# Plug-in cable elbow, 24 kV 250 A

**Who needs it**
- Utilities and installers who connect one screened cable, at a right angle, to a transformer or ring main unit.
- It sits in cabinets and pits that flood, where people may touch it.
- It is plugged and unplugged only with the circuit dead.

**What it must fit**
- Bushing interface A, EN 50180/50181: cone 31 to 32.5 mm across, 48 mm long; collar 48.5 mm; contact for a 7.9 mm pin, 32 mm long.
- Cable: 70 mm² aluminium, 20.5 to 23.5 mm over insulation, 22 to 25 mm over its screen. Ranges of 17.8 to 20.8 and 23.3 to 26.5 mm over insulation follow later.
- Fitters' crimping dies to DIN 46329.
- A separate hold-down bail. Its M6 screw bears in line with the bushing, 125 to 155 mm from the bushing's shoulder.
- Hook sticks with a 10 mm thick hook.

**Targets**
- 250 A at 50 Hz; 125 kV impulse; 12.5 kA for 1 s.
- At most 5 kilohms from any outside point to the earth lead.
- Earth lead included, reaching 600 mm past the cable entrance with slack for unplugging.
- A fitter can check for voltage without unplugging; the detector needs 1 pF to the conductor.
- Withstands an unplugging pull of 900 N.
- Works under 1 m of water.
- At most 70 mm wide between phases, 175 mm out from the bushing's shoulder, and 215 mm from bushing axis to cable entrance.
- At most 1 kg, without cable and bail.

**Business**
- 30,000 a year.
- Factory cost 28 euros at most, with tooling kept low across the three cable ranges.
- We are a mid-sized cable accessories maker: machining, presswork, plastics, resin and rubber moulding, joining, plating, wiring and high-voltage testing. Outside suppliers cover castings, forgings, extrusions and standard hardware.

**Design reasoning**

## What the ratings ask of the rubber

The phase voltage is 24/√3 = 14 kV, but the 125 kV impulse sizes the insulation. The 900 N pull sizes the eye; I check its steel at 1,300 N to cover a jerk. The cabinet limits decide much of the layout.

| Choice | Taken | Alternative, and why it loses |
|---|---|---|
| Body | Solid insulation under an earthed skin | Bare insulation needs about 220 mm of air at 125 kV; the phases allow 70 mm |
| Skin | Conductive rubber, 2.5 mm on the head | Cast aluminium: 450 cm² × 2.5 mm × (2.7 − 1.2) g/cm³ adds 170 g, taking 0.8 kg to 0.97 before bolts and seals |
| Field at the cable | Stress cone at 14°, 66 mm long | At 8° it needs 116 mm, so the entrance moves from 192 to 242 mm, past 215 |
| Voltage check | Test point on the leg, beside the eye | In line with the eye: 113 + 42 + 28 = 183 mm from the shoulder, past 175 |
| Three cable ranges | Common body screen, separate entrance cones | Three complete outer screens need three large tools |

The last choice serves the cost aim. So does EPDM: silicone would stretch more easily, but costs roughly twice as much a kilogram, and the elbow holds about 0.6 kg of rubber.

## Keeping air out of the field

A conductive inner screen surrounds the lug and grips its head, so the air inside it carries no field. It is 28 mm across in a leg bore of 52, which leaves 12 mm of insulation. Its lip round the bushing's tip is 36.4 mm across and leaves 9.9 mm. Taken as plain cylinders, the peak there on impulse is 125/(18.2 × ln(28.1/18.2)) = 15.8 kV/mm; the lip's rounded edges see more, which is to be tested.

The stress cone leaves both the leg's bore and the cable on a 20 mm radius. I estimate 17 kV/mm where it meets the cable, still to be tested.

The socket is 1.5 mm smaller than the bushing and the cuff 1 mm smaller than the collar. The cable bore is 19.5 mm: 1 mm under the smallest cable and 1 mm over the lug that must pass through it. This leaves squeezed interfaces about 43 mm long on the bushing and 70 mm on the cable.

## From aluminium strands to a copper pin

An all-copper lug puts copper against aluminium strands where water may arrive. An all-aluminium one puts the pin's seat and thread in soft, oxidising metal. I weld an aluminium barrel to a copper head.

- Barrel, 18.5 by 11.2 mm: 170 mm², 1.5 A/mm².
- Head beside the M8 thread: 109 mm², 2.3 A/mm².
- Pin's shoulder on the head: 90 mm², 2.8 A/mm².
- Pin's hexagon: 70 mm², 3.6 A/mm².
- Pin's 7.9 mm contact: 49 mm², 5.1 A/mm².

The pin screws in through the socket, so the lug can come up the leg first. The pin then traps it. A hollow 9 mm tube spanner slips over the contact and turns a hexagon on the end of the shank. A hole for a 5 mm key in the tip would thin the contact's last 10 mm to about 27 mm², and less at the nose.

## Pulling on a rubber body

A 4 mm stainless plate is moulded into the eye. Its crown is 6.3 mm deep. As a beam built into the side webs, it sees 900 × 27.7/8 ÷ 26.5 mm³ = 118 MPa, or 170 MPa at 1,300 N, against a yield of 230. A 45 mm wide foot lies in the back wall, and a rubber bridge through the window straps it down. The bail's screw seats on bare steel at the eye's end.

## Reading voltage through the skin

A floating aluminium electrode faces the inner screen across 8 mm of rubber. Its 22 mm disc gives about 8.85 × 3 × 380/8 ÷ 1000 = 1.26 pF, or nearer 1.1 pF because the screen curves away. A conductive cap snaps over it and presses a pad 1.4 mm onto it, which earths it in service.

## One screw earths two mouldings

The outer screen and the cone each carry a 4 mm leaf of one ear. An M3 screw clamps both under the lead's terminal, so neither relies on the joint between them. The lead drains about 0.2 mA (2π × 50 Hz × an estimated 40 pF × 14 kV). Its 2.5 mm² section is for handling strength.

## Materials and making at 30,000 a year

| Piece | Material | Process | What that asks of the shape |
|---|---|---|---|
| Outer screen | Conductive EPDM | Injected round the eye core | The 57 mm head core leaves through the 47.5 mm cuff, a 20% stretch |
| Entrance cone | Conductive EPDM | Injected, one tool a cable range | Cores meet beyond the stress cone |
| Inner screen | Conductive EPDM | Injected on two meeting cores | Bores step down inwards |
| Insulation | Insulating EPDM | Injected between the screens | An entry stub; polished cores |
| Test cap | Conductive EPDM | Injected | Groove shallow enough to strip |
| Eye core | Stainless 304 | Stamped | Rounded corners, sturdy webs |
| Test electrode | Aluminium 6061-T6 | Turned, tapped | A thread for the mould's holder |
| Lug head | Copper ETP, tinned | Turned; milled and tapped after welding | A plain weld face |
| Lug barrel | Aluminium 1350, tinned | Solid slug inertia-welded, then turned and drilled | Length for burn-off |
| Contact pin | Copper ETP, tinned | Turned, hexagon milled | Thread relief; flats that stand clear of the contact, so the cutter can run out over it |

Bought: M3 ring terminal, screw, washer, lock nut and fine-stranded green-yellow wire.

## Order of assembly

1. Mould the outer screen round the primed eye core.
2. Place the inner screen on the cores and push the entrance cone into the leg.
3. Screw the electrode to its holder, inject the insulation through the stub and cure it.
4. Draw the cores, trim, and test for withstand and partial discharge with the electrode earthed.
5. Snap on the greased cap, then fit the hanked earth lead. Pack the lug, already welded, machined and tinned, and the pin with it.
6. On site, crimp the lug, push the cable up the leg, screw in the pin and bond the lead. Then plug in and fit the bail.

## Check against the brief

| Target | Verdict |
|---|---|
| Bushing interface | Met: 1.5 mm grip on the cone, 1 mm on the collar; pin 7.9 by 32 mm |
| First cable range | Met: at least 1 mm grip on insulation and on screen |
| Later ranges | Planned with bores of 16.8 and 22.2 mm; each needs its own cone, lugs and mould cores, the inner screen's among them |
| Crimping dies | Met: die 18 |
| Bail | Met: seat 140 mm from the shoulder, within 125 to 155 |
| Hook | Met: eye opening 17.4 by 15.7 mm, 14 mm wide at its floor; cap hole 13 mm; the hook is 10 mm thick |
| 250 A | To be tested; I estimate 50 microohms, so 3 W |
| 125 kV | To be tested |
| 12.5 kA for 1 s | Missed by the sum, still to be tested, and the main doubt: 255 A/mm² in the solid pin heats it by about 650 K from 20 °C if no heat escapes. Before release the buyer must say whether the network clears 12.5 kA within 0.3 s. The interface fixes the 7.9 mm, and copper at 90 °C in service reaches 250 °C, the usual short-circuit limit, in 1 s at 143 A/mm², so even a solid pin is good for only (143/255)² = 0.3 s |
| 5 kilohms | To be tested |
| Lead's reach | Met: 810 − 81 to the entrance − 57 for unplugging = 672 mm, against 600 |
| Voltage check, 1 pF | To be tested; about 1.1 pF |
| 900 N pull | Steel holds; its hold in the rubber is to be tested |
| 1 m of water | To be tested |
| Width, depth, length | Met: 62, 154.5 and 192 mm, where 70, 175 and 215 are allowed |
| 1 kg | Met by estimate: about 0.6 kg of rubber and 0.2 kg of metal and lead make 0.8 kg |
| 28 euros | Not costed; EPDM, the shared body screen and the stamped eye core serve it, but material, moulding, machining, labour and tooling must be added up before release |

I accept these trade-offs:

- The socket's grip alone won't hold the elbow, so the bail is compulsory.
- A cable at the top of its range may need about 300 N to push in, even greased.
- The groove round the head leaves 1.7 mm of screen.
- The pin needs a tube spanner at most 14 mm across and hollow for 37 mm, which few fitters carry. We machine it and supply one to each crew, apart from the elbows.
- The earth lead can't carry fault current, so the cable's screen wires need their own bond.
- The bonded body can't be repaired.

design.py (build123d, millimetres) builds the pieces and their assembly, and ends with product, the parts list, where each made piece names the folder of its shop programs. Its other words: bodies: what moves as one, the first standing still; joins: how the copies of a body hold; joints: a tree, each at 0 in the pose drawn; after: joints that move first; holds_by: the pair that keeps a setting, or hand, or load; stops: copies that meet at the end of a range; order: each copy with the way it comes from, and how far; show: about six seconds of the product at work; stands: false if it is held, hung or bolted down; mounted: what a wall, door or bench holds; comes_out: pulls right out; in_place: wound, tied or threaded where it sits; yearly: how many are made in a year; spec: the ratings, loads, sizes and flows of such a product; tools: tool points with their payload; harnesses: wires and cables with their ends, holds and runs, cut to length.

FILE: design.py
"""The rubber pieces share one origin, where the pin axis (X) meets the cable axis (Y)."""
from math import cos, radians, sin, tan

from build123d import *


# Bushing: outer cone, interface A of EN 50180 / EN 50181
BUSHING_TIP_D, BUSHING_FOOT_D, BUSHING_L, BUSHING_COLLAR_D = 31, 32.5, 48, 48.5
SOCKET_GRIP, CUFF_GRIP = 1.5, 1  # the rubber is this much smaller across
SOCKET_TIP_R, SOCKET_FOOT_R = (BUSHING_TIP_D - SOCKET_GRIP) / 2, (BUSHING_FOOT_D - SOCKET_GRIP) / 2
CUFF_BORE_R, CUFF_L = (BUSHING_COLLAR_D - CUFF_GRIP) / 2, 9
MOUTH_X = -89
SEAT_X = MOUTH_X + CUFF_L
FLOOR_X = SEAT_X + BUSHING_L

# Outer screen
WALL = 2.5
CUFF_R, HEAD_R, BACK_R = 26.8, 31, 29
LEG_R, BELLY_R, BELLY_Y = 28, 29, -35
FLARE_X, SHOULDER_X, TAPER_X, WAIST_X, BACK_X = -66, -55, -40, -2, 33
GROOVE_X, GROOVE_W, GROOVE_DEPTH = -50, 2.5, 0.8
RIM_BLEND, EDGE_BLEND, CORNER_BLEND, SHOULDER_BLEND, FLARE_BLEND, LONG_BLEND = 0.6, 1, 2, 6, 15, 150
RING_Y, RING_W, RING_R = -101, 3.5, 29.2
PANEL_Y, PANEL_W, PANEL_L, RELIEF = -68, 17, 50, 0.6
STUB_X, STUB_ANGLE, STUB_L, STUB_R, STUB_RIM_R, STUB_RIM_W = -8, 30, 43, 8.5, 10, 2
PORT_X, PORT_Y, PORT_R = 12, 40, 2.5  # the insulation is injected through the stub and trimmed just proud
ROOM_X, ROOM_BLEND, LEG_BORE_R, HOLE_BLEND = 26.5, 6, 26, 3  # inside of the back wall and the leg

# Pulling eye and its steel core
EYE_X, EYE_W, EYE_T, EYE_CORNER_X, EYE_TOP_W = 61, 38, 11, 50, 26
EYE_ROOT_X, EYE_HOLE_X, EYE_HOLE_R, RIDGE_R, RIDGE_T = 37, 44, 9.5, 8.7, 3
PAD_X, PAD_L, PAD_W, PAD_BLEND = 35.5, 48, 22, 8
DIMPLE_R = 3  # the bail's M6 screw seats here on the steel
CORE_T, CORE_COVER, CORE_FOOT_X, CORE_FOOT_L, CORE_FOOT_W = 4, 1, ROOM_X + WALL, 4.5, 45
CORE_BRIDGE = 2.5  # rubber that runs through the window and straps the foot down
CORE_HOLE_R = RIDGE_R + CORE_COVER
LAND_X, LAND_Y, LAND_RAMP = 38.5, 7, 2.5  # bare in the hole's corners, where the mould grips the steel

# Entrance cone: the screen's end, moulded apart in one size for each range of cables
CONE_R, THROAT_Y, THROAT_R, ENTRANCE_Y, ENTRANCE_R = 27, -155, 14.2, -192, 13.8
LAP_Y, LAP_GRIP, LAP_BLEND, SEAM_Y, SEAM_R = -93, 0.5, 0.3, -94.5, 25.5  # tight spigot, its tip tucked behind a lip of the leg
LAP_R = CONE_R - LAP_GRIP
# The bore of 19.5 grips cable insulation of 20.5 to 23.5; bores of 16.8 and 22.2 take 17.8 to 20.8 and 23.3 to 26.5
CABLE_BORE_R = 9.75
SEAL_R, MOUTH_BLEND = 10.5, 1.5  # grips a cable screen of 22 to 25
RUN_IN_Y, RUN_OUT_Y, RUN_BLEND, COLLAR_Y = -91, -157, 20, -167  # stress cone; the cable's screen ends at the collar
STAMP_Y, STAMP_R, STAMP_RING_R, STAMP_DISC_R = -130, 13, 7.4, 6.6
EAR_X, EAR_Y, EAR_R, EAR_T, EAR_HOLE_D = -30, -111, 7, 8, 3.2
EAR_ROOT_Y, EAR_SLOPE_Y, EAR_BLEND = -101.5, -107, 6.5
LEAF_RISE = 3.5  # the ear's lower leaf hangs from the ring

# Test point and cap
TEST_Y, BOSS_R, BOSS_X = -67, 19.5, 32
NECK_R, NECK_X, LEAD_IN, POST_R = 15, 41, 1.3, 12.5
BEAD_X, BEAD_L, BEAD_H = 36.5, 1.5, 0.8
VENT_W, VENT_DEPTH, VENT_SEAL = 1.5, 1.1, 1.5  # two grooves let the air out until the cap is all but home
STEP_H, STEP_L = 0.4, 1.2  # the cap's mouth flares as it stretches, and seals on this step below the vents
CAP_R, CAP_SHOULDER_X, CAP_TOP_R, CAP_TOP_X, CAP_BLEND = 20.5, 45, 17, 52, 1.5
CAP_GRIP, CAP_FLOOR_X, CAP_PAD_R, CAP_PRESS = 0.75, 47, 5, 1.4
PULL_X, PULL_R, PULL_HOLE_R, PULL_T = 59.5, 15, 6.5, 10
ELECTRODE_X, ELECTRODE_L, ELECTRODE_STEM_R = 22, 22, 4.5
PICKUP_R, PICKUP_T, PICKUP_BLEND, BUTTON_R, BUTTON_T = 11, 3.5, 2, 7.5, 5  # over 1 pF to the conductor
HOLDER_D, HOLDER_L, HOLDER_DRILL, HOLDER_DEPTH = 4, 10, 3.3, 13  # M4 for the mould's holder

# Inner screen
SLEEVE_R, SLEEVE_Y, SLEEVE_BLEND, DOME_BLEND, HUB_X, HUB_R = 14, -89, 4, 10, 2, 12.5
LIP_R, LIP_T, LIP_L, PIN_BORE_R = 18.2, 4.2, 5, 7.2
POCKET_GRIP, POCKET_RAMP, PILOT_GROOVE_R = 0.2, 5, 3.8

# Bimetal lug, along Z from the weld: the 70 mm2 size of a range from 25 to 120, each with its own barrel
LUG_D, BARREL_BORE_D = 18.5, 11.2  # section of a DIN 46329 aluminium barrel, die 18
LUG_FLATS, LUG_HEAD_L, LUG_HOLE_Z, LUG_FLAT_Z, LUG_CHAMFER, LUG_SINK_D = 12, 25, 16, 6, 1, 9
BARREL_L, BARREL_DEPTH, BARREL_CHAMFER = 54, 45, 0.5
DRILL_POINT = tan(radians(20)) / 2  # height of a 140 degree point, in diameters

# Contact pin, along Z from its shoulder
PIN_D, PIN_L = 7.9, 32  # contact of interface A
SHANK_D, SHANK_L = 14, -FLOOR_X - LUG_FLATS / 2 - 0.5
PIN_TIP_Z = SHANK_L + PIN_L
NOSE_D, NOSE_L, PIN_CHAMFER, PIN_BLEND = 7.1, 1.5, 1, 0.4
KEY_AF, KEY_L = 9, 5  # hexagon on the shank's end for a tube spanner that slips over the contact, 4.5 N m at most
KEY_Z = SHANK_L - KEY_L
THREAD_D, THREAD_PITCH, THREAD_L, UNDERCUT_D, UNDERCUT_L = 8, 1.25, LUG_FLATS, 6.4, 2.5
PILOT_D, PILOT_L, THREAD_CHAMFER = 3.6, 3, (THREAD_D - UNDERCUT_D) / 2  # the taper finds the lug's hole

# Earth terminal: a tube lug for 2.5 mm2 and an M3 screw
TERMINAL_R, TERMINAL_HOLE_D, TERMINAL_T, TERMINAL_L, TERMINAL_NECK_W, TERMINAL_ANGLE = 4, 3.2, 1.6, 14, 6, 244
CRIMP_R, CRIMP_BORE_R, CRIMP_L = 2.1, 1.3, 7
SCREW_D, SCREW_L = 3, 14
WASHER_T, NUT_HEX_T, NUT_T = 0.5, 2.4, 4
EAR_SEAT_Z = EAR_T / 2 - 0.5  # the lock nut keeps the ear squeezed

# Earth lead of H07V-K, hanked for delivery: its length behind the crimp, and the corners that it is bent round
LEAD_WIRE, LEAD_L = "2.5 mm2 green-yellow flex", 810
SCREEN_AMPS = 0.0005  # the most that the outer screen drains
HANK_LOOPS = [  # three loops, two lines each
    (-38, -138, 35), (-39, -146, 26), (-45, -158, 16), (-50, -169, 11), (-55, -176, 7), (-58, -182, 4), (-61, -196, 2), (-55, -204, 2),
    (-44, -205, 2), (-36, -195, 3), (-31, -173, 11), (-26, -157, 22), (-25, -141, 36), (-26, -128, 27), (-32, -132, 14),
    (-40, -155, 14), (-43, -164, 15), (-53, -177, 14), (-57, -186, 12), (-58, -195, 10), (-52, -204, 8),
    (-41, -206, 9), (-32, -197, 12), (-32, -182, 16), (-34, -170, 20), (-36, -159, 26), (-36, -143, 34), (-29, -133, 25),
    (-29, -139, 11), (-40, -158, 8), (-47, -171, 9), (-51, -178, 9), (-59, -184, 9), (-60, -193, 6), (-54, -200, 5),
    (-46, -201, 5), (-39, -196, 6), (-36, -176, 12), (-36, -171, 13), (-35, -157, 19), (-31, -146, 25), (-20, -131, 22), (-17, -134, 4)]
HANK_TIE = [  # the tail goes twice round the loops, and its end is tucked under the last turn
    (-28, -148, 2), (-36, -154, 2), (-47, -156, 6), (-50, -158, 21), (-37, -170, 30), (-24, -172, 14), (-31, -166, 1),
    (-46, -161, 4), (-53, -162, 12), (-54, -164, 21), (-48, -173, 29), (-34, -180, 25), (-27, -180, 17), (-27, -178, 8),
    (-34, -174, 2), (-50, -168, 2), (-55, -166, 14)]
LEAD_END = Vector(-42, -170, 29)

ELBOW = Location((0, 0, HEAD_R))
TEST_AXIS = Axis((0, TEST_Y, 0), (1, 0, 0))
STUB_PLANE = Plane((STUB_X, 0, 0), x_dir=(sin(radians(STUB_ANGLE)), cos(radians(STUB_ANGLE)), 0), z_dir=(0, 0, 1))
ON_BASE = (Align.CENTER, Align.CENTER, Align.MIN)


def outline(points):
    """A face through corners (x, y) or rounded corners (x, y, radius)."""
    with BuildSketch(mode=Mode.PRIVATE) as face:
        Polygon(*[p[:2] for p in points], align=None)
        for x, y, radius in (p for p in points if len(p) == 3):
            fillet(face.vertices().sort_by_distance((x, y, 0))[0], radius)
    return face.sketch


def turned(points, axis=Axis.Z, plane=Plane.XZ):
    """A half section revolved about an axis."""
    with BuildPart(mode=Mode.PRIVATE) as body:
        with BuildSketch(plane):
            add(outline(points))
        revolve(axis=axis)
    return body.part


def on_pin_axis(*points):
    return turned(points, Axis.X, Plane.XY)


def on_cable_axis(*points):
    return turned(points, Axis.Y, Plane.XY)


def on_test_axis(*points):
    return turned(points, TEST_AXIS, Plane(TEST_AXIS.position))


def on_stub_axis(*points):
    return turned(points, Axis(STUB_PLANE.origin, STUB_PLANE.x_dir), STUB_PLANE)


def both_sides(points):
    return points + [(x, -y, *radius) for x, y, *radius in reversed(points)]


def head_room():
    return on_pin_axis((MOUTH_X, 0), (MOUTH_X, CUFF_BORE_R), (FLARE_X + 1, CUFF_BORE_R, FLARE_BLEND),
                       (SHOULDER_X + 1, HEAD_R - WALL, SHOULDER_BLEND), (TAPER_X, HEAD_R - WALL, LONG_BLEND),
                       (WAIST_X, BACK_R - WALL, LONG_BLEND), (ROOM_X, BACK_R - WALL, ROOM_BLEND), (ROOM_X, 0))


def leg_room():
    """The stress cone leaves both the leg's bore and the cable on a tangent."""
    return on_cable_axis((0, 0), (LEG_BORE_R, 0), (LEG_BORE_R, RUN_IN_Y, RUN_BLEND),
                         (CABLE_BORE_R, RUN_OUT_Y, RUN_BLEND), (CABLE_BORE_R, COLLAR_Y), (0, COLLAR_Y))


def post_room():
    return on_test_axis((0, 0), (0, POST_R), (NECK_X, POST_R), (NECK_X, 0))


def port_room():
    """Long and narrow, so that the field dies out before the stub's face."""
    return Pos(PORT_X, 0) * on_cable_axis((0, 0), (PORT_R, 0), (PORT_R, PORT_Y), (0, PORT_Y))


def elbow_room():
    """Head, leg, test point and port, blended so that no edge of the screen crowds the field."""
    with BuildPart(mode=Mode.PRIVATE) as room:
        add([head_room(), leg_room()])
        fillet(room.edges().filter_by(GeomType.BSPLINE), CORNER_BLEND + WALL)
        for hole in (post_room(), port_room()):
            add(hole)
            fillet(room.edges(Select.NEW), HOLE_BLEND)
    return room.part


def lap():
    """The spigot's tip, or the groove for it. The leg's lip points with the insulation's flow and leaves the inside flush."""
    return [(0, SEAM_Y), (SEAM_R, SEAM_Y), (LAP_R, LAP_Y, LAP_BLEND)]


def lap_room():
    return on_cable_axis(*lap(), (LAP_R, RING_Y + LEAD_IN), (CONE_R, RING_Y), (0, RING_Y))


def socket_room():
    """Room for the interface A bushing and the pin's shank."""
    return on_pin_axis((MOUTH_X, 0), (MOUTH_X, CUFF_BORE_R), (SEAT_X, CUFF_BORE_R), (SEAT_X, SOCKET_FOOT_R, EDGE_BLEND),
                       (FLOOR_X, SOCKET_TIP_R), (FLOOR_X, PIN_BORE_R), (0, PIN_BORE_R), (0, 0))


def lug_room():
    """The cable's bore clears the lug. Its pocket squares the head to the pin, keeps the screen live and has a groove for the pilot."""
    top, step = LUG_HEAD_L - LUG_HOLE_Z, LUG_FLAT_Z - LUG_HOLE_Z
    r, flat = LUG_D / 2 - POCKET_GRIP, LUG_FLATS / 2 - POCKET_GRIP
    with BuildPart(mode=Mode.PRIVATE) as room:
        add(on_cable_axis((0, top), (r, top), (r, step - LEAD_IN), (CABLE_BORE_R, step - POCKET_RAMP), (CABLE_BORE_R, COLLAR_Y), (0, COLLAR_Y)))
        with BuildSketch():
            Polygon((flat, top), (flat, step + POCKET_RAMP), (CABLE_BORE_R, step), (CABLE_BORE_R, top), align=None)
            mirror(about=Plane.YZ)
        extrude(amount=CABLE_BORE_R, both=True, mode=Mode.SUBTRACT)
        with Locations(Plane((flat, top, 0), z_dir=(0, -1, 0))):
            Cylinder(PILOT_GROOVE_R, LUG_HEAD_L, align=ON_BASE)
    return room.part


def entrance_room():
    return on_cable_axis((0, COLLAR_Y), (CABLE_BORE_R, COLLAR_Y), (SEAL_R, COLLAR_Y - LEAD_IN), (SEAL_R, ENTRANCE_Y, MOUTH_BLEND),
                         (ENTRANCE_R, ENTRANCE_Y), (ENTRANCE_R, ENTRANCE_Y - 1), (0, ENTRANCE_Y - 1))


def eye_hole(r):
    return both_sides([(EYE_ROOT_X, r, CORNER_BLEND), (EYE_HOLE_X + r, r, r - 0.5)])


CORE_OUTLINE = both_sides([
    (CORE_FOOT_X, CORE_FOOT_W / 2, CORE_T / 2), (CORE_FOOT_X + CORE_FOOT_L, CORE_FOOT_W / 2, CORE_T / 2),
    (CORE_FOOT_X + CORE_FOOT_L, EYE_W / 2 - CORE_COVER, CORNER_BLEND), (EYE_CORNER_X - CORE_COVER / 2, EYE_W / 2 - CORE_COVER, CORE_T),
    (EYE_X - CORE_COVER, EYE_TOP_W / 2 - CORE_COVER, CORE_T)])
CORE_WINDOW = both_sides([
    (EYE_ROOT_X - CORE_BRIDGE, LAND_Y, CORNER_BLEND), (LAND_X, LAND_Y, CORNER_BLEND),
    (LAND_X + LAND_RAMP, CORE_HOLE_R, CORNER_BLEND), (EYE_HOLE_X + CORE_HOLE_R, CORE_HOLE_R, CORE_HOLE_R - 0.5)])


def make_eye_core():
    with BuildPart() as core:
        with BuildSketch():
            add(outline(CORE_OUTLINE))
            add(outline(CORE_WINDOW), mode=Mode.SUBTRACT)
        extrude(amount=CORE_T / 2, both=True)
    return core.part


def ear(rise=0):
    root_y = EAR_ROOT_Y + rise
    with BuildPart(mode=Mode.PRIVATE) as body:
        with BuildSketch():
            add(outline([(-THROAT_R, root_y), (1 - CONE_R, root_y, CORNER_BLEND), (EAR_X - EAR_R, EAR_SLOPE_Y, EAR_BLEND),
                         (EAR_X - EAR_R, EAR_Y - EAR_R, EAR_BLEND), (-THROAT_R, EAR_Y - EAR_R)]))
        extrude(amount=EAR_T / 2, both=True)
        fillet(body.faces().filter_by(Axis.Z).edges(), EDGE_BLEND)
        with Locations((EAR_X, EAR_Y)):
            Hole(EAR_HOLE_D / 2)
    return body.part


def leaf_room():
    """The ear's lower leaf is part of the outer screen and the rest part of the cone, so that the screw earths both."""
    with BuildPart(mode=Mode.PRIVATE) as room:
        with Locations((-CONE_R, EAR_Y)):
            Box(2 * EAR_R, 4 * EAR_R, EAR_T, align=(Align.MAX, Align.CENTER, Align.MAX))
    return room.part


def screen_outside():
    with BuildPart(mode=Mode.PRIVATE) as panel:
        with BuildSketch():
            with Locations((0, PANEL_Y)):
                RectangleRounded(PANEL_W, PANEL_L, CORNER_BLEND)
        extrude(amount=HEAD_R)
        add(on_cable_axis((0, BELLY_Y), (BELLY_R + RELIEF, BELLY_Y), (LEG_R + RELIEF, RING_Y), (0, RING_Y)), mode=Mode.INTERSECT)
    with BuildPart(mode=Mode.PRIVATE) as eye:
        with BuildSketch():
            add(outline(both_sides([(ROOM_X, EYE_W / 2), (EYE_CORNER_X, EYE_W / 2, CORNER_BLEND), (EYE_X, EYE_TOP_W / 2, CORNER_BLEND)])))
            add(outline(eye_hole(EYE_HOLE_R)), mode=Mode.SUBTRACT)
        extrude(amount=EYE_T / 2, both=True)
        fillet(eye.faces().filter_by(Axis.Z).edges(), EDGE_BLEND)
        with BuildSketch():
            add(outline(eye_hole(EYE_HOLE_R)))
            add(outline(eye_hole(RIDGE_R)), mode=Mode.SUBTRACT)
        extrude(amount=RIDGE_T / 2, both=True)
        with BuildSketch(Plane.YZ.offset(EYE_X)):
            Circle(DIMPLE_R)
        extrude(amount=-CORE_COVER, mode=Mode.SUBTRACT)
    with BuildPart(mode=Mode.PRIVATE) as body:
        add(on_pin_axis((MOUTH_X, 0), (MOUTH_X, CUFF_R, RIM_BLEND), (FLARE_X, CUFF_R, FLARE_BLEND), (SHOULDER_X, HEAD_R, SHOULDER_BLEND),
                        (TAPER_X, HEAD_R, LONG_BLEND), (WAIST_X, BACK_R, LONG_BLEND), (BACK_X, BACK_R, CORNER_BLEND), (BACK_X, 0)))
        add(on_cable_axis((0, 0), (LEG_R, 0), (BELLY_R, BELLY_Y, LONG_BLEND), (LEG_R, RING_Y + RING_W),
                          (RING_R, RING_Y + RING_W, EDGE_BLEND), (RING_R, RING_Y, EDGE_BLEND), (0, RING_Y)))
        add(on_test_axis((0, 0), (0, BOSS_R), (BOSS_X, BOSS_R, RIM_BLEND), (BOSS_X, NECK_R + STEP_H),
                         (BOSS_X + STEP_L, NECK_R + STEP_H), (BOSS_X + STEP_L + LEAD_IN, NECK_R), *neck(NECK_R),
                         (NECK_X - 2 * LEAD_IN, NECK_R), (NECK_X, NECK_R - LEAD_IN), (NECK_X, 0)))
        fillet(body.edges().filter_by(GeomType.BSPLINE), CORNER_BLEND)  # where head, leg and boss meet
        with Locations(Plane.YZ.offset(GROOVE_X)):
            Cylinder(HEAD_R + 1, GROOVE_W, mode=Mode.SUBTRACT)
            Cylinder(HEAD_R - GROOVE_DEPTH, GROOVE_W)
        add(on_stub_axis((LIP_R, 0), (LIP_R, STUB_R), (STUB_L - STUB_RIM_W, STUB_R), (STUB_L - STUB_RIM_W, STUB_RIM_R, RIM_BLEND),
                         (STUB_L, STUB_RIM_R, RIM_BLEND), (STUB_L, 0)))
        with BuildSketch(Plane.YZ.offset(BACK_X)):
            RectangleRounded(PAD_L, PAD_W, PAD_BLEND)
        extrude(amount=PAD_X - BACK_X)
        with Locations(Plane.YZ.offset(BOSS_X + VENT_SEAL)), Locations((TEST_Y, 0)), PolarLocations(NECK_R - VENT_DEPTH, 2, 90):
            Box(WALL, VENT_W, NECK_X - BOSS_X, align=(Align.MIN, Align.CENTER, Align.MIN), mode=Mode.SUBTRACT)
        add([eye.part, panel.part, ear(LEAF_RISE) & leaf_room()])
    return body.part


def neck(r):
    """The test point's neck with its snap bead, or the cap's bore with the groove for it."""
    return [(BEAD_X, r), (BEAD_X + 0.2, r + BEAD_H), (BEAD_X + 0.5, r + BEAD_H), (BEAD_X + BEAD_L, r)]


def make_outer_screen():
    with BuildPart() as screen:
        add(screen_outside())
        for room in (elbow_room(), lap_room(), make_eye_core()):
            add(room, mode=Mode.SUBTRACT)
    return screen.part


def cone_outside():
    with BuildPart(mode=Mode.PRIVATE) as stamp:
        with BuildSketch():
            with Locations((0, STAMP_Y)):
                Circle(STAMP_R)
                Circle(STAMP_RING_R, mode=Mode.SUBTRACT)
                Circle(STAMP_DISC_R)
        extrude(amount=CONE_R)
        add(on_cable_axis((0, RING_Y), (CONE_R + RELIEF, RING_Y), (THROAT_R + RELIEF, THROAT_Y), (0, THROAT_Y)), mode=Mode.INTERSECT)
    with BuildPart(mode=Mode.PRIVATE) as body:
        add(on_cable_axis(*lap(), (CONE_R, SEAM_Y - LEAD_IN), (CONE_R, RING_Y),
                          (THROAT_R, THROAT_Y, FLARE_BLEND), (ENTRANCE_R, ENTRANCE_Y, RIM_BLEND), (0, ENTRANCE_Y)))
        add([stamp.part, ear() - leaf_room()])
    return body.part


def make_entrance_cone():
    with BuildPart() as cone:
        add(cone_outside())
        add([leg_room(), entrance_room()], mode=Mode.SUBTRACT)
    return cone.part


def sleeve_outside():
    with BuildPart(mode=Mode.PRIVATE) as body:
        add(on_cable_axis((0, SLEEVE_R), (SLEEVE_R, SLEEVE_R, DOME_BLEND), (SLEEVE_R, SLEEVE_Y, SLEEVE_BLEND), (0, SLEEVE_Y)))
        add(on_pin_axis((FLOOR_X, 0), (FLOOR_X, LIP_R - LIP_T), (FLOOR_X - LIP_L, LIP_R - LIP_T, CORNER_BLEND),
                        (FLOOR_X - LIP_L, LIP_R, CORNER_BLEND), (FLOOR_X, LIP_R, DOME_BLEND), (HUB_X, HUB_R, SHOULDER_BLEND), (HUB_X, 0)))
    return body.part


def make_inner_screen():
    with BuildPart() as screen:
        add(sleeve_outside())
        add([socket_room(), lug_room()], mode=Mode.SUBTRACT)
    return screen.part


ELECTRODE_PLACE = Location((ELECTRODE_X, TEST_Y, 0), (0, 90, 0))


def drilled(d, depth):
    """A hole down from z = 0 that ends in a 140 degree point."""
    return turned([(0, 0), (d / 2, 0), (d / 2, -depth), (0, -depth - DRILL_POINT * d)])


def spool():
    button_z = ELECTRODE_L - BUTTON_T
    return turned([(0, 0), (PICKUP_R, 0, PICKUP_BLEND), (PICKUP_R, PICKUP_T, EDGE_BLEND), (ELECTRODE_STEM_R, PICKUP_T),
                   (ELECTRODE_STEM_R, button_z), (BUTTON_R, button_z, EDGE_BLEND), (BUTTON_R, ELECTRODE_L, EDGE_BLEND), (0, ELECTRODE_L)])


def make_test_electrode():
    with BuildPart() as electrode:
        add(spool())
        with Locations((0, 0, ELECTRODE_L)):
            add(drilled(HOLDER_DRILL, HOLDER_DEPTH), mode=Mode.SUBTRACT)
            Hole(HOLDER_D / 2, HOLDER_L)
    return electrode.part


def make_insulation():
    with BuildPart() as insulation:
        add(elbow_room())
        for room in (sleeve_outside(), socket_room(), lug_room(), ELECTRODE_PLACE * spool()):
            add(room, mode=Mode.SUBTRACT)
    return insulation.part


def cap_room():
    """Grips the neck all round; the pad on its floor presses on the electrode and earths it."""
    bore_r, pad_x = NECK_R - CAP_GRIP, ELECTRODE_X + ELECTRODE_L - CAP_PRESS
    return on_test_axis((BOSS_X, 0), (BOSS_X, bore_r), *neck(bore_r), (CAP_FLOOR_X, bore_r, CAP_BLEND),
                        (CAP_FLOOR_X, CAP_PAD_R + 1), (pad_x, CAP_PAD_R), (pad_x, 0))


def make_test_cap():
    with BuildPart() as cap:
        with BuildSketch(Plane(TEST_AXIS.position)):
            with Locations((PULL_X, 0)):
                Circle(PULL_R)
                Rectangle(PULL_R + 1, 2 * PULL_R, align=(Align.MAX, Align.CENTER))
                Circle(PULL_HOLE_R, mode=Mode.SUBTRACT)
        extrude(amount=PULL_T / 2, both=True)
        fillet(cap.faces().filter_by(Axis.Z).edges(), CAP_BLEND)
        add(on_test_axis((BOSS_X, 0), (BOSS_X, CAP_R, RIM_BLEND), (CAP_SHOULDER_X, CAP_R, SHOULDER_BLEND),
                         (CAP_TOP_X, CAP_TOP_R, CAP_BLEND), (CAP_TOP_X, 0)))
        add(cap_room(), mode=Mode.SUBTRACT)
    return cap.part


def make_lug_head():
    with BuildPart() as head:
        Cylinder(LUG_D / 2, LUG_HEAD_L, align=ON_BASE)
        chamfer(head.edges().sort_by(Axis.Z)[-1], LUG_CHAMFER)
        with Locations((0, 0, LUG_FLAT_Z)), GridLocations(LUG_FLATS + LUG_D, 0, 2, 1):
            Box(LUG_D, LUG_D, LUG_HEAD_L, align=ON_BASE, mode=Mode.SUBTRACT)
        with Locations(*[Plane((side * LUG_FLATS / 2, 0, LUG_HOLE_Z), z_dir=(side, 0, 0)) for side in (1, -1)]):
            CounterSinkHole(THREAD_D / 2, LUG_SINK_D / 2, counter_sink_angle=90)
    return head.part


def make_lug_barrel():
    with BuildPart() as barrel:
        Cylinder(LUG_D / 2, BARREL_L, align=ON_BASE)
        with Locations((0, 0, BARREL_L)):
            add(drilled(BARREL_BORE_D, BARREL_DEPTH), mode=Mode.SUBTRACT)
        chamfer(barrel.edges().group_by(Axis.Z)[-1], BARREL_CHAMFER)
    return barrel.part


def make_contact_pin():
    with BuildPart() as pin:
        add(turned([(0, -THREAD_L - PILOT_L), (PILOT_D / 2, -THREAD_L - PILOT_L),
                    (UNDERCUT_D / 2, -THREAD_L), (THREAD_D / 2, THREAD_CHAMFER - THREAD_L),
                    (THREAD_D / 2, -UNDERCUT_L), (UNDERCUT_D / 2, -UNDERCUT_L), (UNDERCUT_D / 2, 0), (SHANK_D / 2, 0),
                    (SHANK_D / 2, KEY_Z - PIN_CHAMFER), (SHANK_D / 2 - PIN_CHAMFER, KEY_Z),
                    (SHANK_D / 2 - PIN_CHAMFER, SHANK_L), (PIN_D / 2, SHANK_L, PIN_BLEND),
                    (PIN_D / 2, PIN_TIP_Z - NOSE_L), (NOSE_D / 2, PIN_TIP_Z), (0, PIN_TIP_Z)]))
        with BuildSketch(Plane.XY.offset(KEY_Z)):
            Circle(SHANK_D / 2)
            RegularPolygon(KEY_AF / 2, 6, major_radius=False, mode=Mode.SUBTRACT)
        extrude(amount=KEY_L, mode=Mode.SUBTRACT)
    return pin.part


def make_ring_terminal():
    barrel = Plane.YZ.offset(TERMINAL_L - CRIMP_L) * Pos(0, CRIMP_R)
    with BuildPart() as terminal:
        with BuildSketch():
            Circle(TERMINAL_R)
            Polygon(*both_sides([(1, 0.2 - TERMINAL_R), (TERMINAL_R, -TERMINAL_NECK_W / 2)]), align=None)
            Circle(TERMINAL_HOLE_D / 2, mode=Mode.SUBTRACT)
        extrude(amount=TERMINAL_T)
        with BuildSketch(Plane.YZ.offset(TERMINAL_R) * Pos(0, TERMINAL_T / 2)):
            RectangleRounded(TERMINAL_NECK_W, TERMINAL_T, TERMINAL_T / 5)
        with BuildSketch(barrel):
            RectangleRounded(2 * CRIMP_R, 2 * CRIMP_R, CRIMP_R - 0.1)
        loft()  # the flat palm opens into the tube
        with BuildSketch(barrel):
            Circle(CRIMP_R)
            Circle(CRIMP_BORE_R, mode=Mode.SUBTRACT)
        extrude(amount=CRIMP_L)
    return terminal.part


def make_screw():
    with BuildPart() as screw:
        add(turned([(0, -SCREW_L), (SCREW_D / 2, -SCREW_L), (SCREW_D / 2, 0), (2.8, 0), (2.8, 2.4, 1.4), (0, 2.4)]))
        with BuildSketch(Plane.XY.offset(2.4)):
            Rectangle(3, 0.7)
            Rectangle(0.7, 3)
        extrude(amount=-1.5, mode=Mode.SUBTRACT)
    return screw.part


def make_washer():
    with BuildPart() as washer:
        Cylinder(3.5, WASHER_T, align=ON_BASE)
        Hole(1.6)
    return washer.part


def make_nut():
    with BuildPart() as nut:
        with BuildSketch():
            RegularPolygon(5.5 / 2, 6, major_radius=False)
        extrude(amount=NUT_HEX_T)
        Cylinder(2.6, NUT_T, align=ON_BASE)
        Hole(SCREW_D / 2)
    return nut.part


LUG_PLACE = ELBOW * Location((0, -LUG_HOLE_Z, 0), (-90, 0, 0))
EAR_PLACE = ELBOW * Location((EAR_X, EAR_Y, 0), (0, 0, TERMINAL_ANGLE))
CRIMP_MOUTH = Plane(EAR_PLACE * Pos(TERMINAL_L, 0, EAR_SEAT_Z + CRIMP_R))


if __name__ == "__main__":
    assembly = Compound(children=[
        ELBOW * make_outer_screen(),  # Outer screen-1
        ELBOW * make_eye_core(),  # Eye core-1
        ELBOW * make_entrance_cone(),  # Entrance cone-1
        ELBOW * make_inner_screen(),  # Inner screen-1
        ELBOW * make_insulation(),  # Insulation-1
        ELBOW * ELECTRODE_PLACE * make_test_electrode(),  # Test electrode-1
        ELBOW * make_test_cap(),  # Test cap-1
        LUG_PLACE * make_lug_head(),  # Lug head-1
        LUG_PLACE * Rot(180, 0, 0) * make_lug_barrel(),  # Lug barrel-1
        ELBOW * Location((-LUG_FLATS / 2, 0, 0), (0, -90, 0)) * make_contact_pin(),  # Contact pin-1
        EAR_PLACE * Pos(0, 0, EAR_SEAT_Z) * make_ring_terminal(),  # Earth terminal-1
        EAR_PLACE * Pos(0, 0, EAR_SEAT_Z + TERMINAL_T) * make_screw(),  # Earth screw-1
        EAR_PLACE * Pos(0, 0, -EAR_SEAT_Z - WASHER_T) * make_washer(),  # Washer-1
        EAR_PLACE * Pos(0, 0, -EAR_SEAT_Z - WASHER_T) * Rot(180, 0, 0) * make_nut(),  # Nut-1
    ])

product = {
    "name": "Screened separable elbow connector, 24 kV 250 A",
    "yearly": 30000,
    "pieces": {
        # Screens, cone and cap are of conductive, carbon-filled EPDM
        "Outer screen": {"folder": "outer_screen", "material": "rubber EPDM", "finish": "black rubber"},
        "Entrance cone": {"folder": "entrance_cone", "material": "rubber EPDM", "finish": "black rubber"},
        "Inner screen": {"folder": "inner_screen", "material": "rubber EPDM", "finish": "black rubber"},
        "Test cap": {"folder": "test_cap", "material": "rubber EPDM", "finish": "black rubber"},
        "Insulation": {"folder": "insulation", "material": "rubber EPDM", "finish": "dark grey rubber"},
        # The steel is cold-rolled strip (yield 230 MPa) and the copper hard-drawn bar (250 MPa)
        "Eye core": {"folder": "eye_core", "material": "stainless steel 304", "finish": "stainless steel"},
        "Test electrode": {"folder": "test_electrode", "material": "aluminium 6061-T6", "finish": "aluminium"},
        "Lug head": {"folder": "lug_head", "material": "copper ETP", "finish": "tin", "threads": [
            {"male": False, "d": THREAD_D, "pitch": THREAD_PITCH, "from": [-LUG_FLATS / 2, 0, LUG_HOLE_Z], "to": [LUG_FLATS / 2, 0, LUG_HOLE_Z]}]},
        "Lug barrel": {"folder": "lug_barrel", "material": "aluminium 1350", "finish": "tin"},
        "Contact pin": {"folder": "contact_pin", "material": "copper ETP", "finish": "tin", "threads": [
            {"male": True, "d": THREAD_D, "pitch": THREAD_PITCH, "from": [0, 0, -UNDERCUT_L], "to": [0, 0, -THREAD_L]}]},
        "Earth terminal": {"bought": "bare ring terminal 2.5 mm2, M3", "material": "copper, tinned", "finish": "tin", "grams": 1.5},
        "Earth screw": {"bought": f"ISO7045 M3x{SCREW_L}", "finish": "stainless steel"},
        "Washer": {"bought": "ISO7089 M3", "finish": "stainless steel"},
        "Nut": {"bought": "ISO10511 M3", "finish": "stainless steel"},
    },
    "bodies": {"elbow": ["Outer screen-1"], "cap": ["Test cap-1"], "pin": ["Contact pin-1"]},
    "joins": [
        ["Outer screen-1", "Eye core-1", "overmould"],  # core and electrode are blasted and primed first
        ["Entrance cone-1", "Outer screen-1", "press"],  # pushed in dry; the insulation then bonds to both across the seam
        *[["Insulation-1", f"{insert}-1", "overmould"] for insert in ("Outer screen", "Entrance cone", "Inner screen", "Test electrode")],
        ["Lug barrel-1", "Lug head-1", "weld"],  # inertia friction weld of the blanks, which are machined afterwards
        ["Lug head-1", "Inner screen-1", "press"],  # pushed by hand into the pocket, then trapped by the pin
    ],
    "joints": [
        # The cap snaps over the bead, and can also be twisted on it
        {"name": "cap", "type": "slide", "on": "elbow", "moves": "cap", "at": [BOSS_X, TEST_Y, HEAD_R], "axis": [1, 0, 0],
         "range": [0, 30], "comes_out": True, "holds_by": ["Test cap-1", "Outer screen-1"]},
        {"name": "pin", "type": "screw", "on": "elbow", "moves": "pin", "at": [0, 0, HEAD_R], "axis": [-1, 0, 0],
         "pitch": THREAD_PITCH, "range": [0, 360 * THREAD_L / THREAD_PITCH], "comes_out": True},
    ],
    "stops": [{"joint": "cap", "at": 0, "between": ["Test cap-1", "Outer screen-1"]},
              {"joint": "pin", "at": 0, "between": ["Contact pin-1", "Lug head-1"]}],
    # The lead is crimped, pull-tested and hanked on the bench, and goes on with its terminal. On site it is
    # unwound, and its cut end is bonded to the earthed screen wires of the installer's power cable
    "harnesses": [{
        "name": "Earth lead", "after": "Earth terminal-1",
        "ends": {"ear": {"on": "Entrance cone-1", "drawn": "Earth terminal-1", "by": f"ring M{SCREW_D}",
                         "at": list(CRIMP_MOUTH.origin), "out": list(CRIMP_MOUTH.x_dir), "row": list(CRIMP_MOUTH.z_dir)},
                 "earth": {"by": "open", "at": list(LEAD_END), "out": list((Vector(HANK_TIE[-1]) - LEAD_END).normalized())}},
        "runs": [{"via": ["ear", LEAD_L, *HANK_LOOPS, *HANK_TIE, "earth"], "dressed": True}],
        "wires": [["PE", "ear.1", "earth.1", LEAD_WIRE, SCREEN_AMPS]]}],
    "order": [
        {"put": ["Eye core-1"]},
        {"put": ["Outer screen-1"], "in_place": "poured"},  # injection moulded round the core
        {"put": ["Inner screen-1"], "path": [[13, 0, 0], [0, -130, 0]]},  # the mould's cores hold it until the insulation cures
        {"put": ["Entrance cone-1"], "from": [0, -1, 0], "travel": 20},
        {"put": ["Test electrode-1"], "from": [1, 0, 0], "travel": 30},  # screwed on the mould's holder
        {"put": ["Insulation-1"], "in_place": "poured"},  # injected through the stub
        {"put": ["Test cap-1"], "from": [1, 0, 0], "travel": 20},
        {"put": ["Earth terminal-1"], "from": [0, 0, 1], "travel": 30},  # with the hanked lead in its crimp
        {"put": ["Earth screw-1"], "from": [0, 0, 1], "travel": 40},
        {"put": ["Washer-1"], "from": [0, 0, -1], "travel": 30},
        {"put": ["Nut-1"], "from": [0, 0, -1], "travel": 30},
        {"group": "lug", "steps": [{"put": ["Lug head-1"]}, {"put": ["Lug barrel-1"], "from": [0, -1, 0], "travel": 10}]},
        {"put": ["@lug"], "from": [0, -1, 0], "travel": 210},  # on site, crimped on the power cable
        {"put": ["Contact pin-1"], "from": [-1, 0, 0], "travel": 100},
    ],
    "show": [{"move": {"pin": 2880}, "seconds": 1.2}, {"move": {"pin": 0}, "seconds": 1.3},
             {"move": {"cap": 30}, "seconds": 2}, {"move": {"cap": 0}, "seconds": 1.5}],
    "stands": False,
    "mounted": ["Insulation-1"],  # on the bushing, where a separate bail clamps it
    "spec": {
        "mates": [["Insulation-1", "elbow A", [SEAT_X, 0, HEAD_R], [-1, 0, 0]]],
        "swap": {"pull": [1, 0, 0], "grip": "Outer screen-1", "release": "bail", "live": False, "tools": True},  # the bail isn't drawn
        # The ratings hold with cable, bushing, bail and cap in place
        "volts": 24000, "amps": 250, "hz": 50, "ka": 12.5, "bil_kv": 125, "watts_lost": 3, "ip": 68, "grams": 800,
        "loads": [{"on": "Eye core-1", "newtons": 1300, "way": [1, 0, 0], "at": [EYE_HOLE_X + CORE_HOLE_R, 0, HEAD_R]}],
    },
}
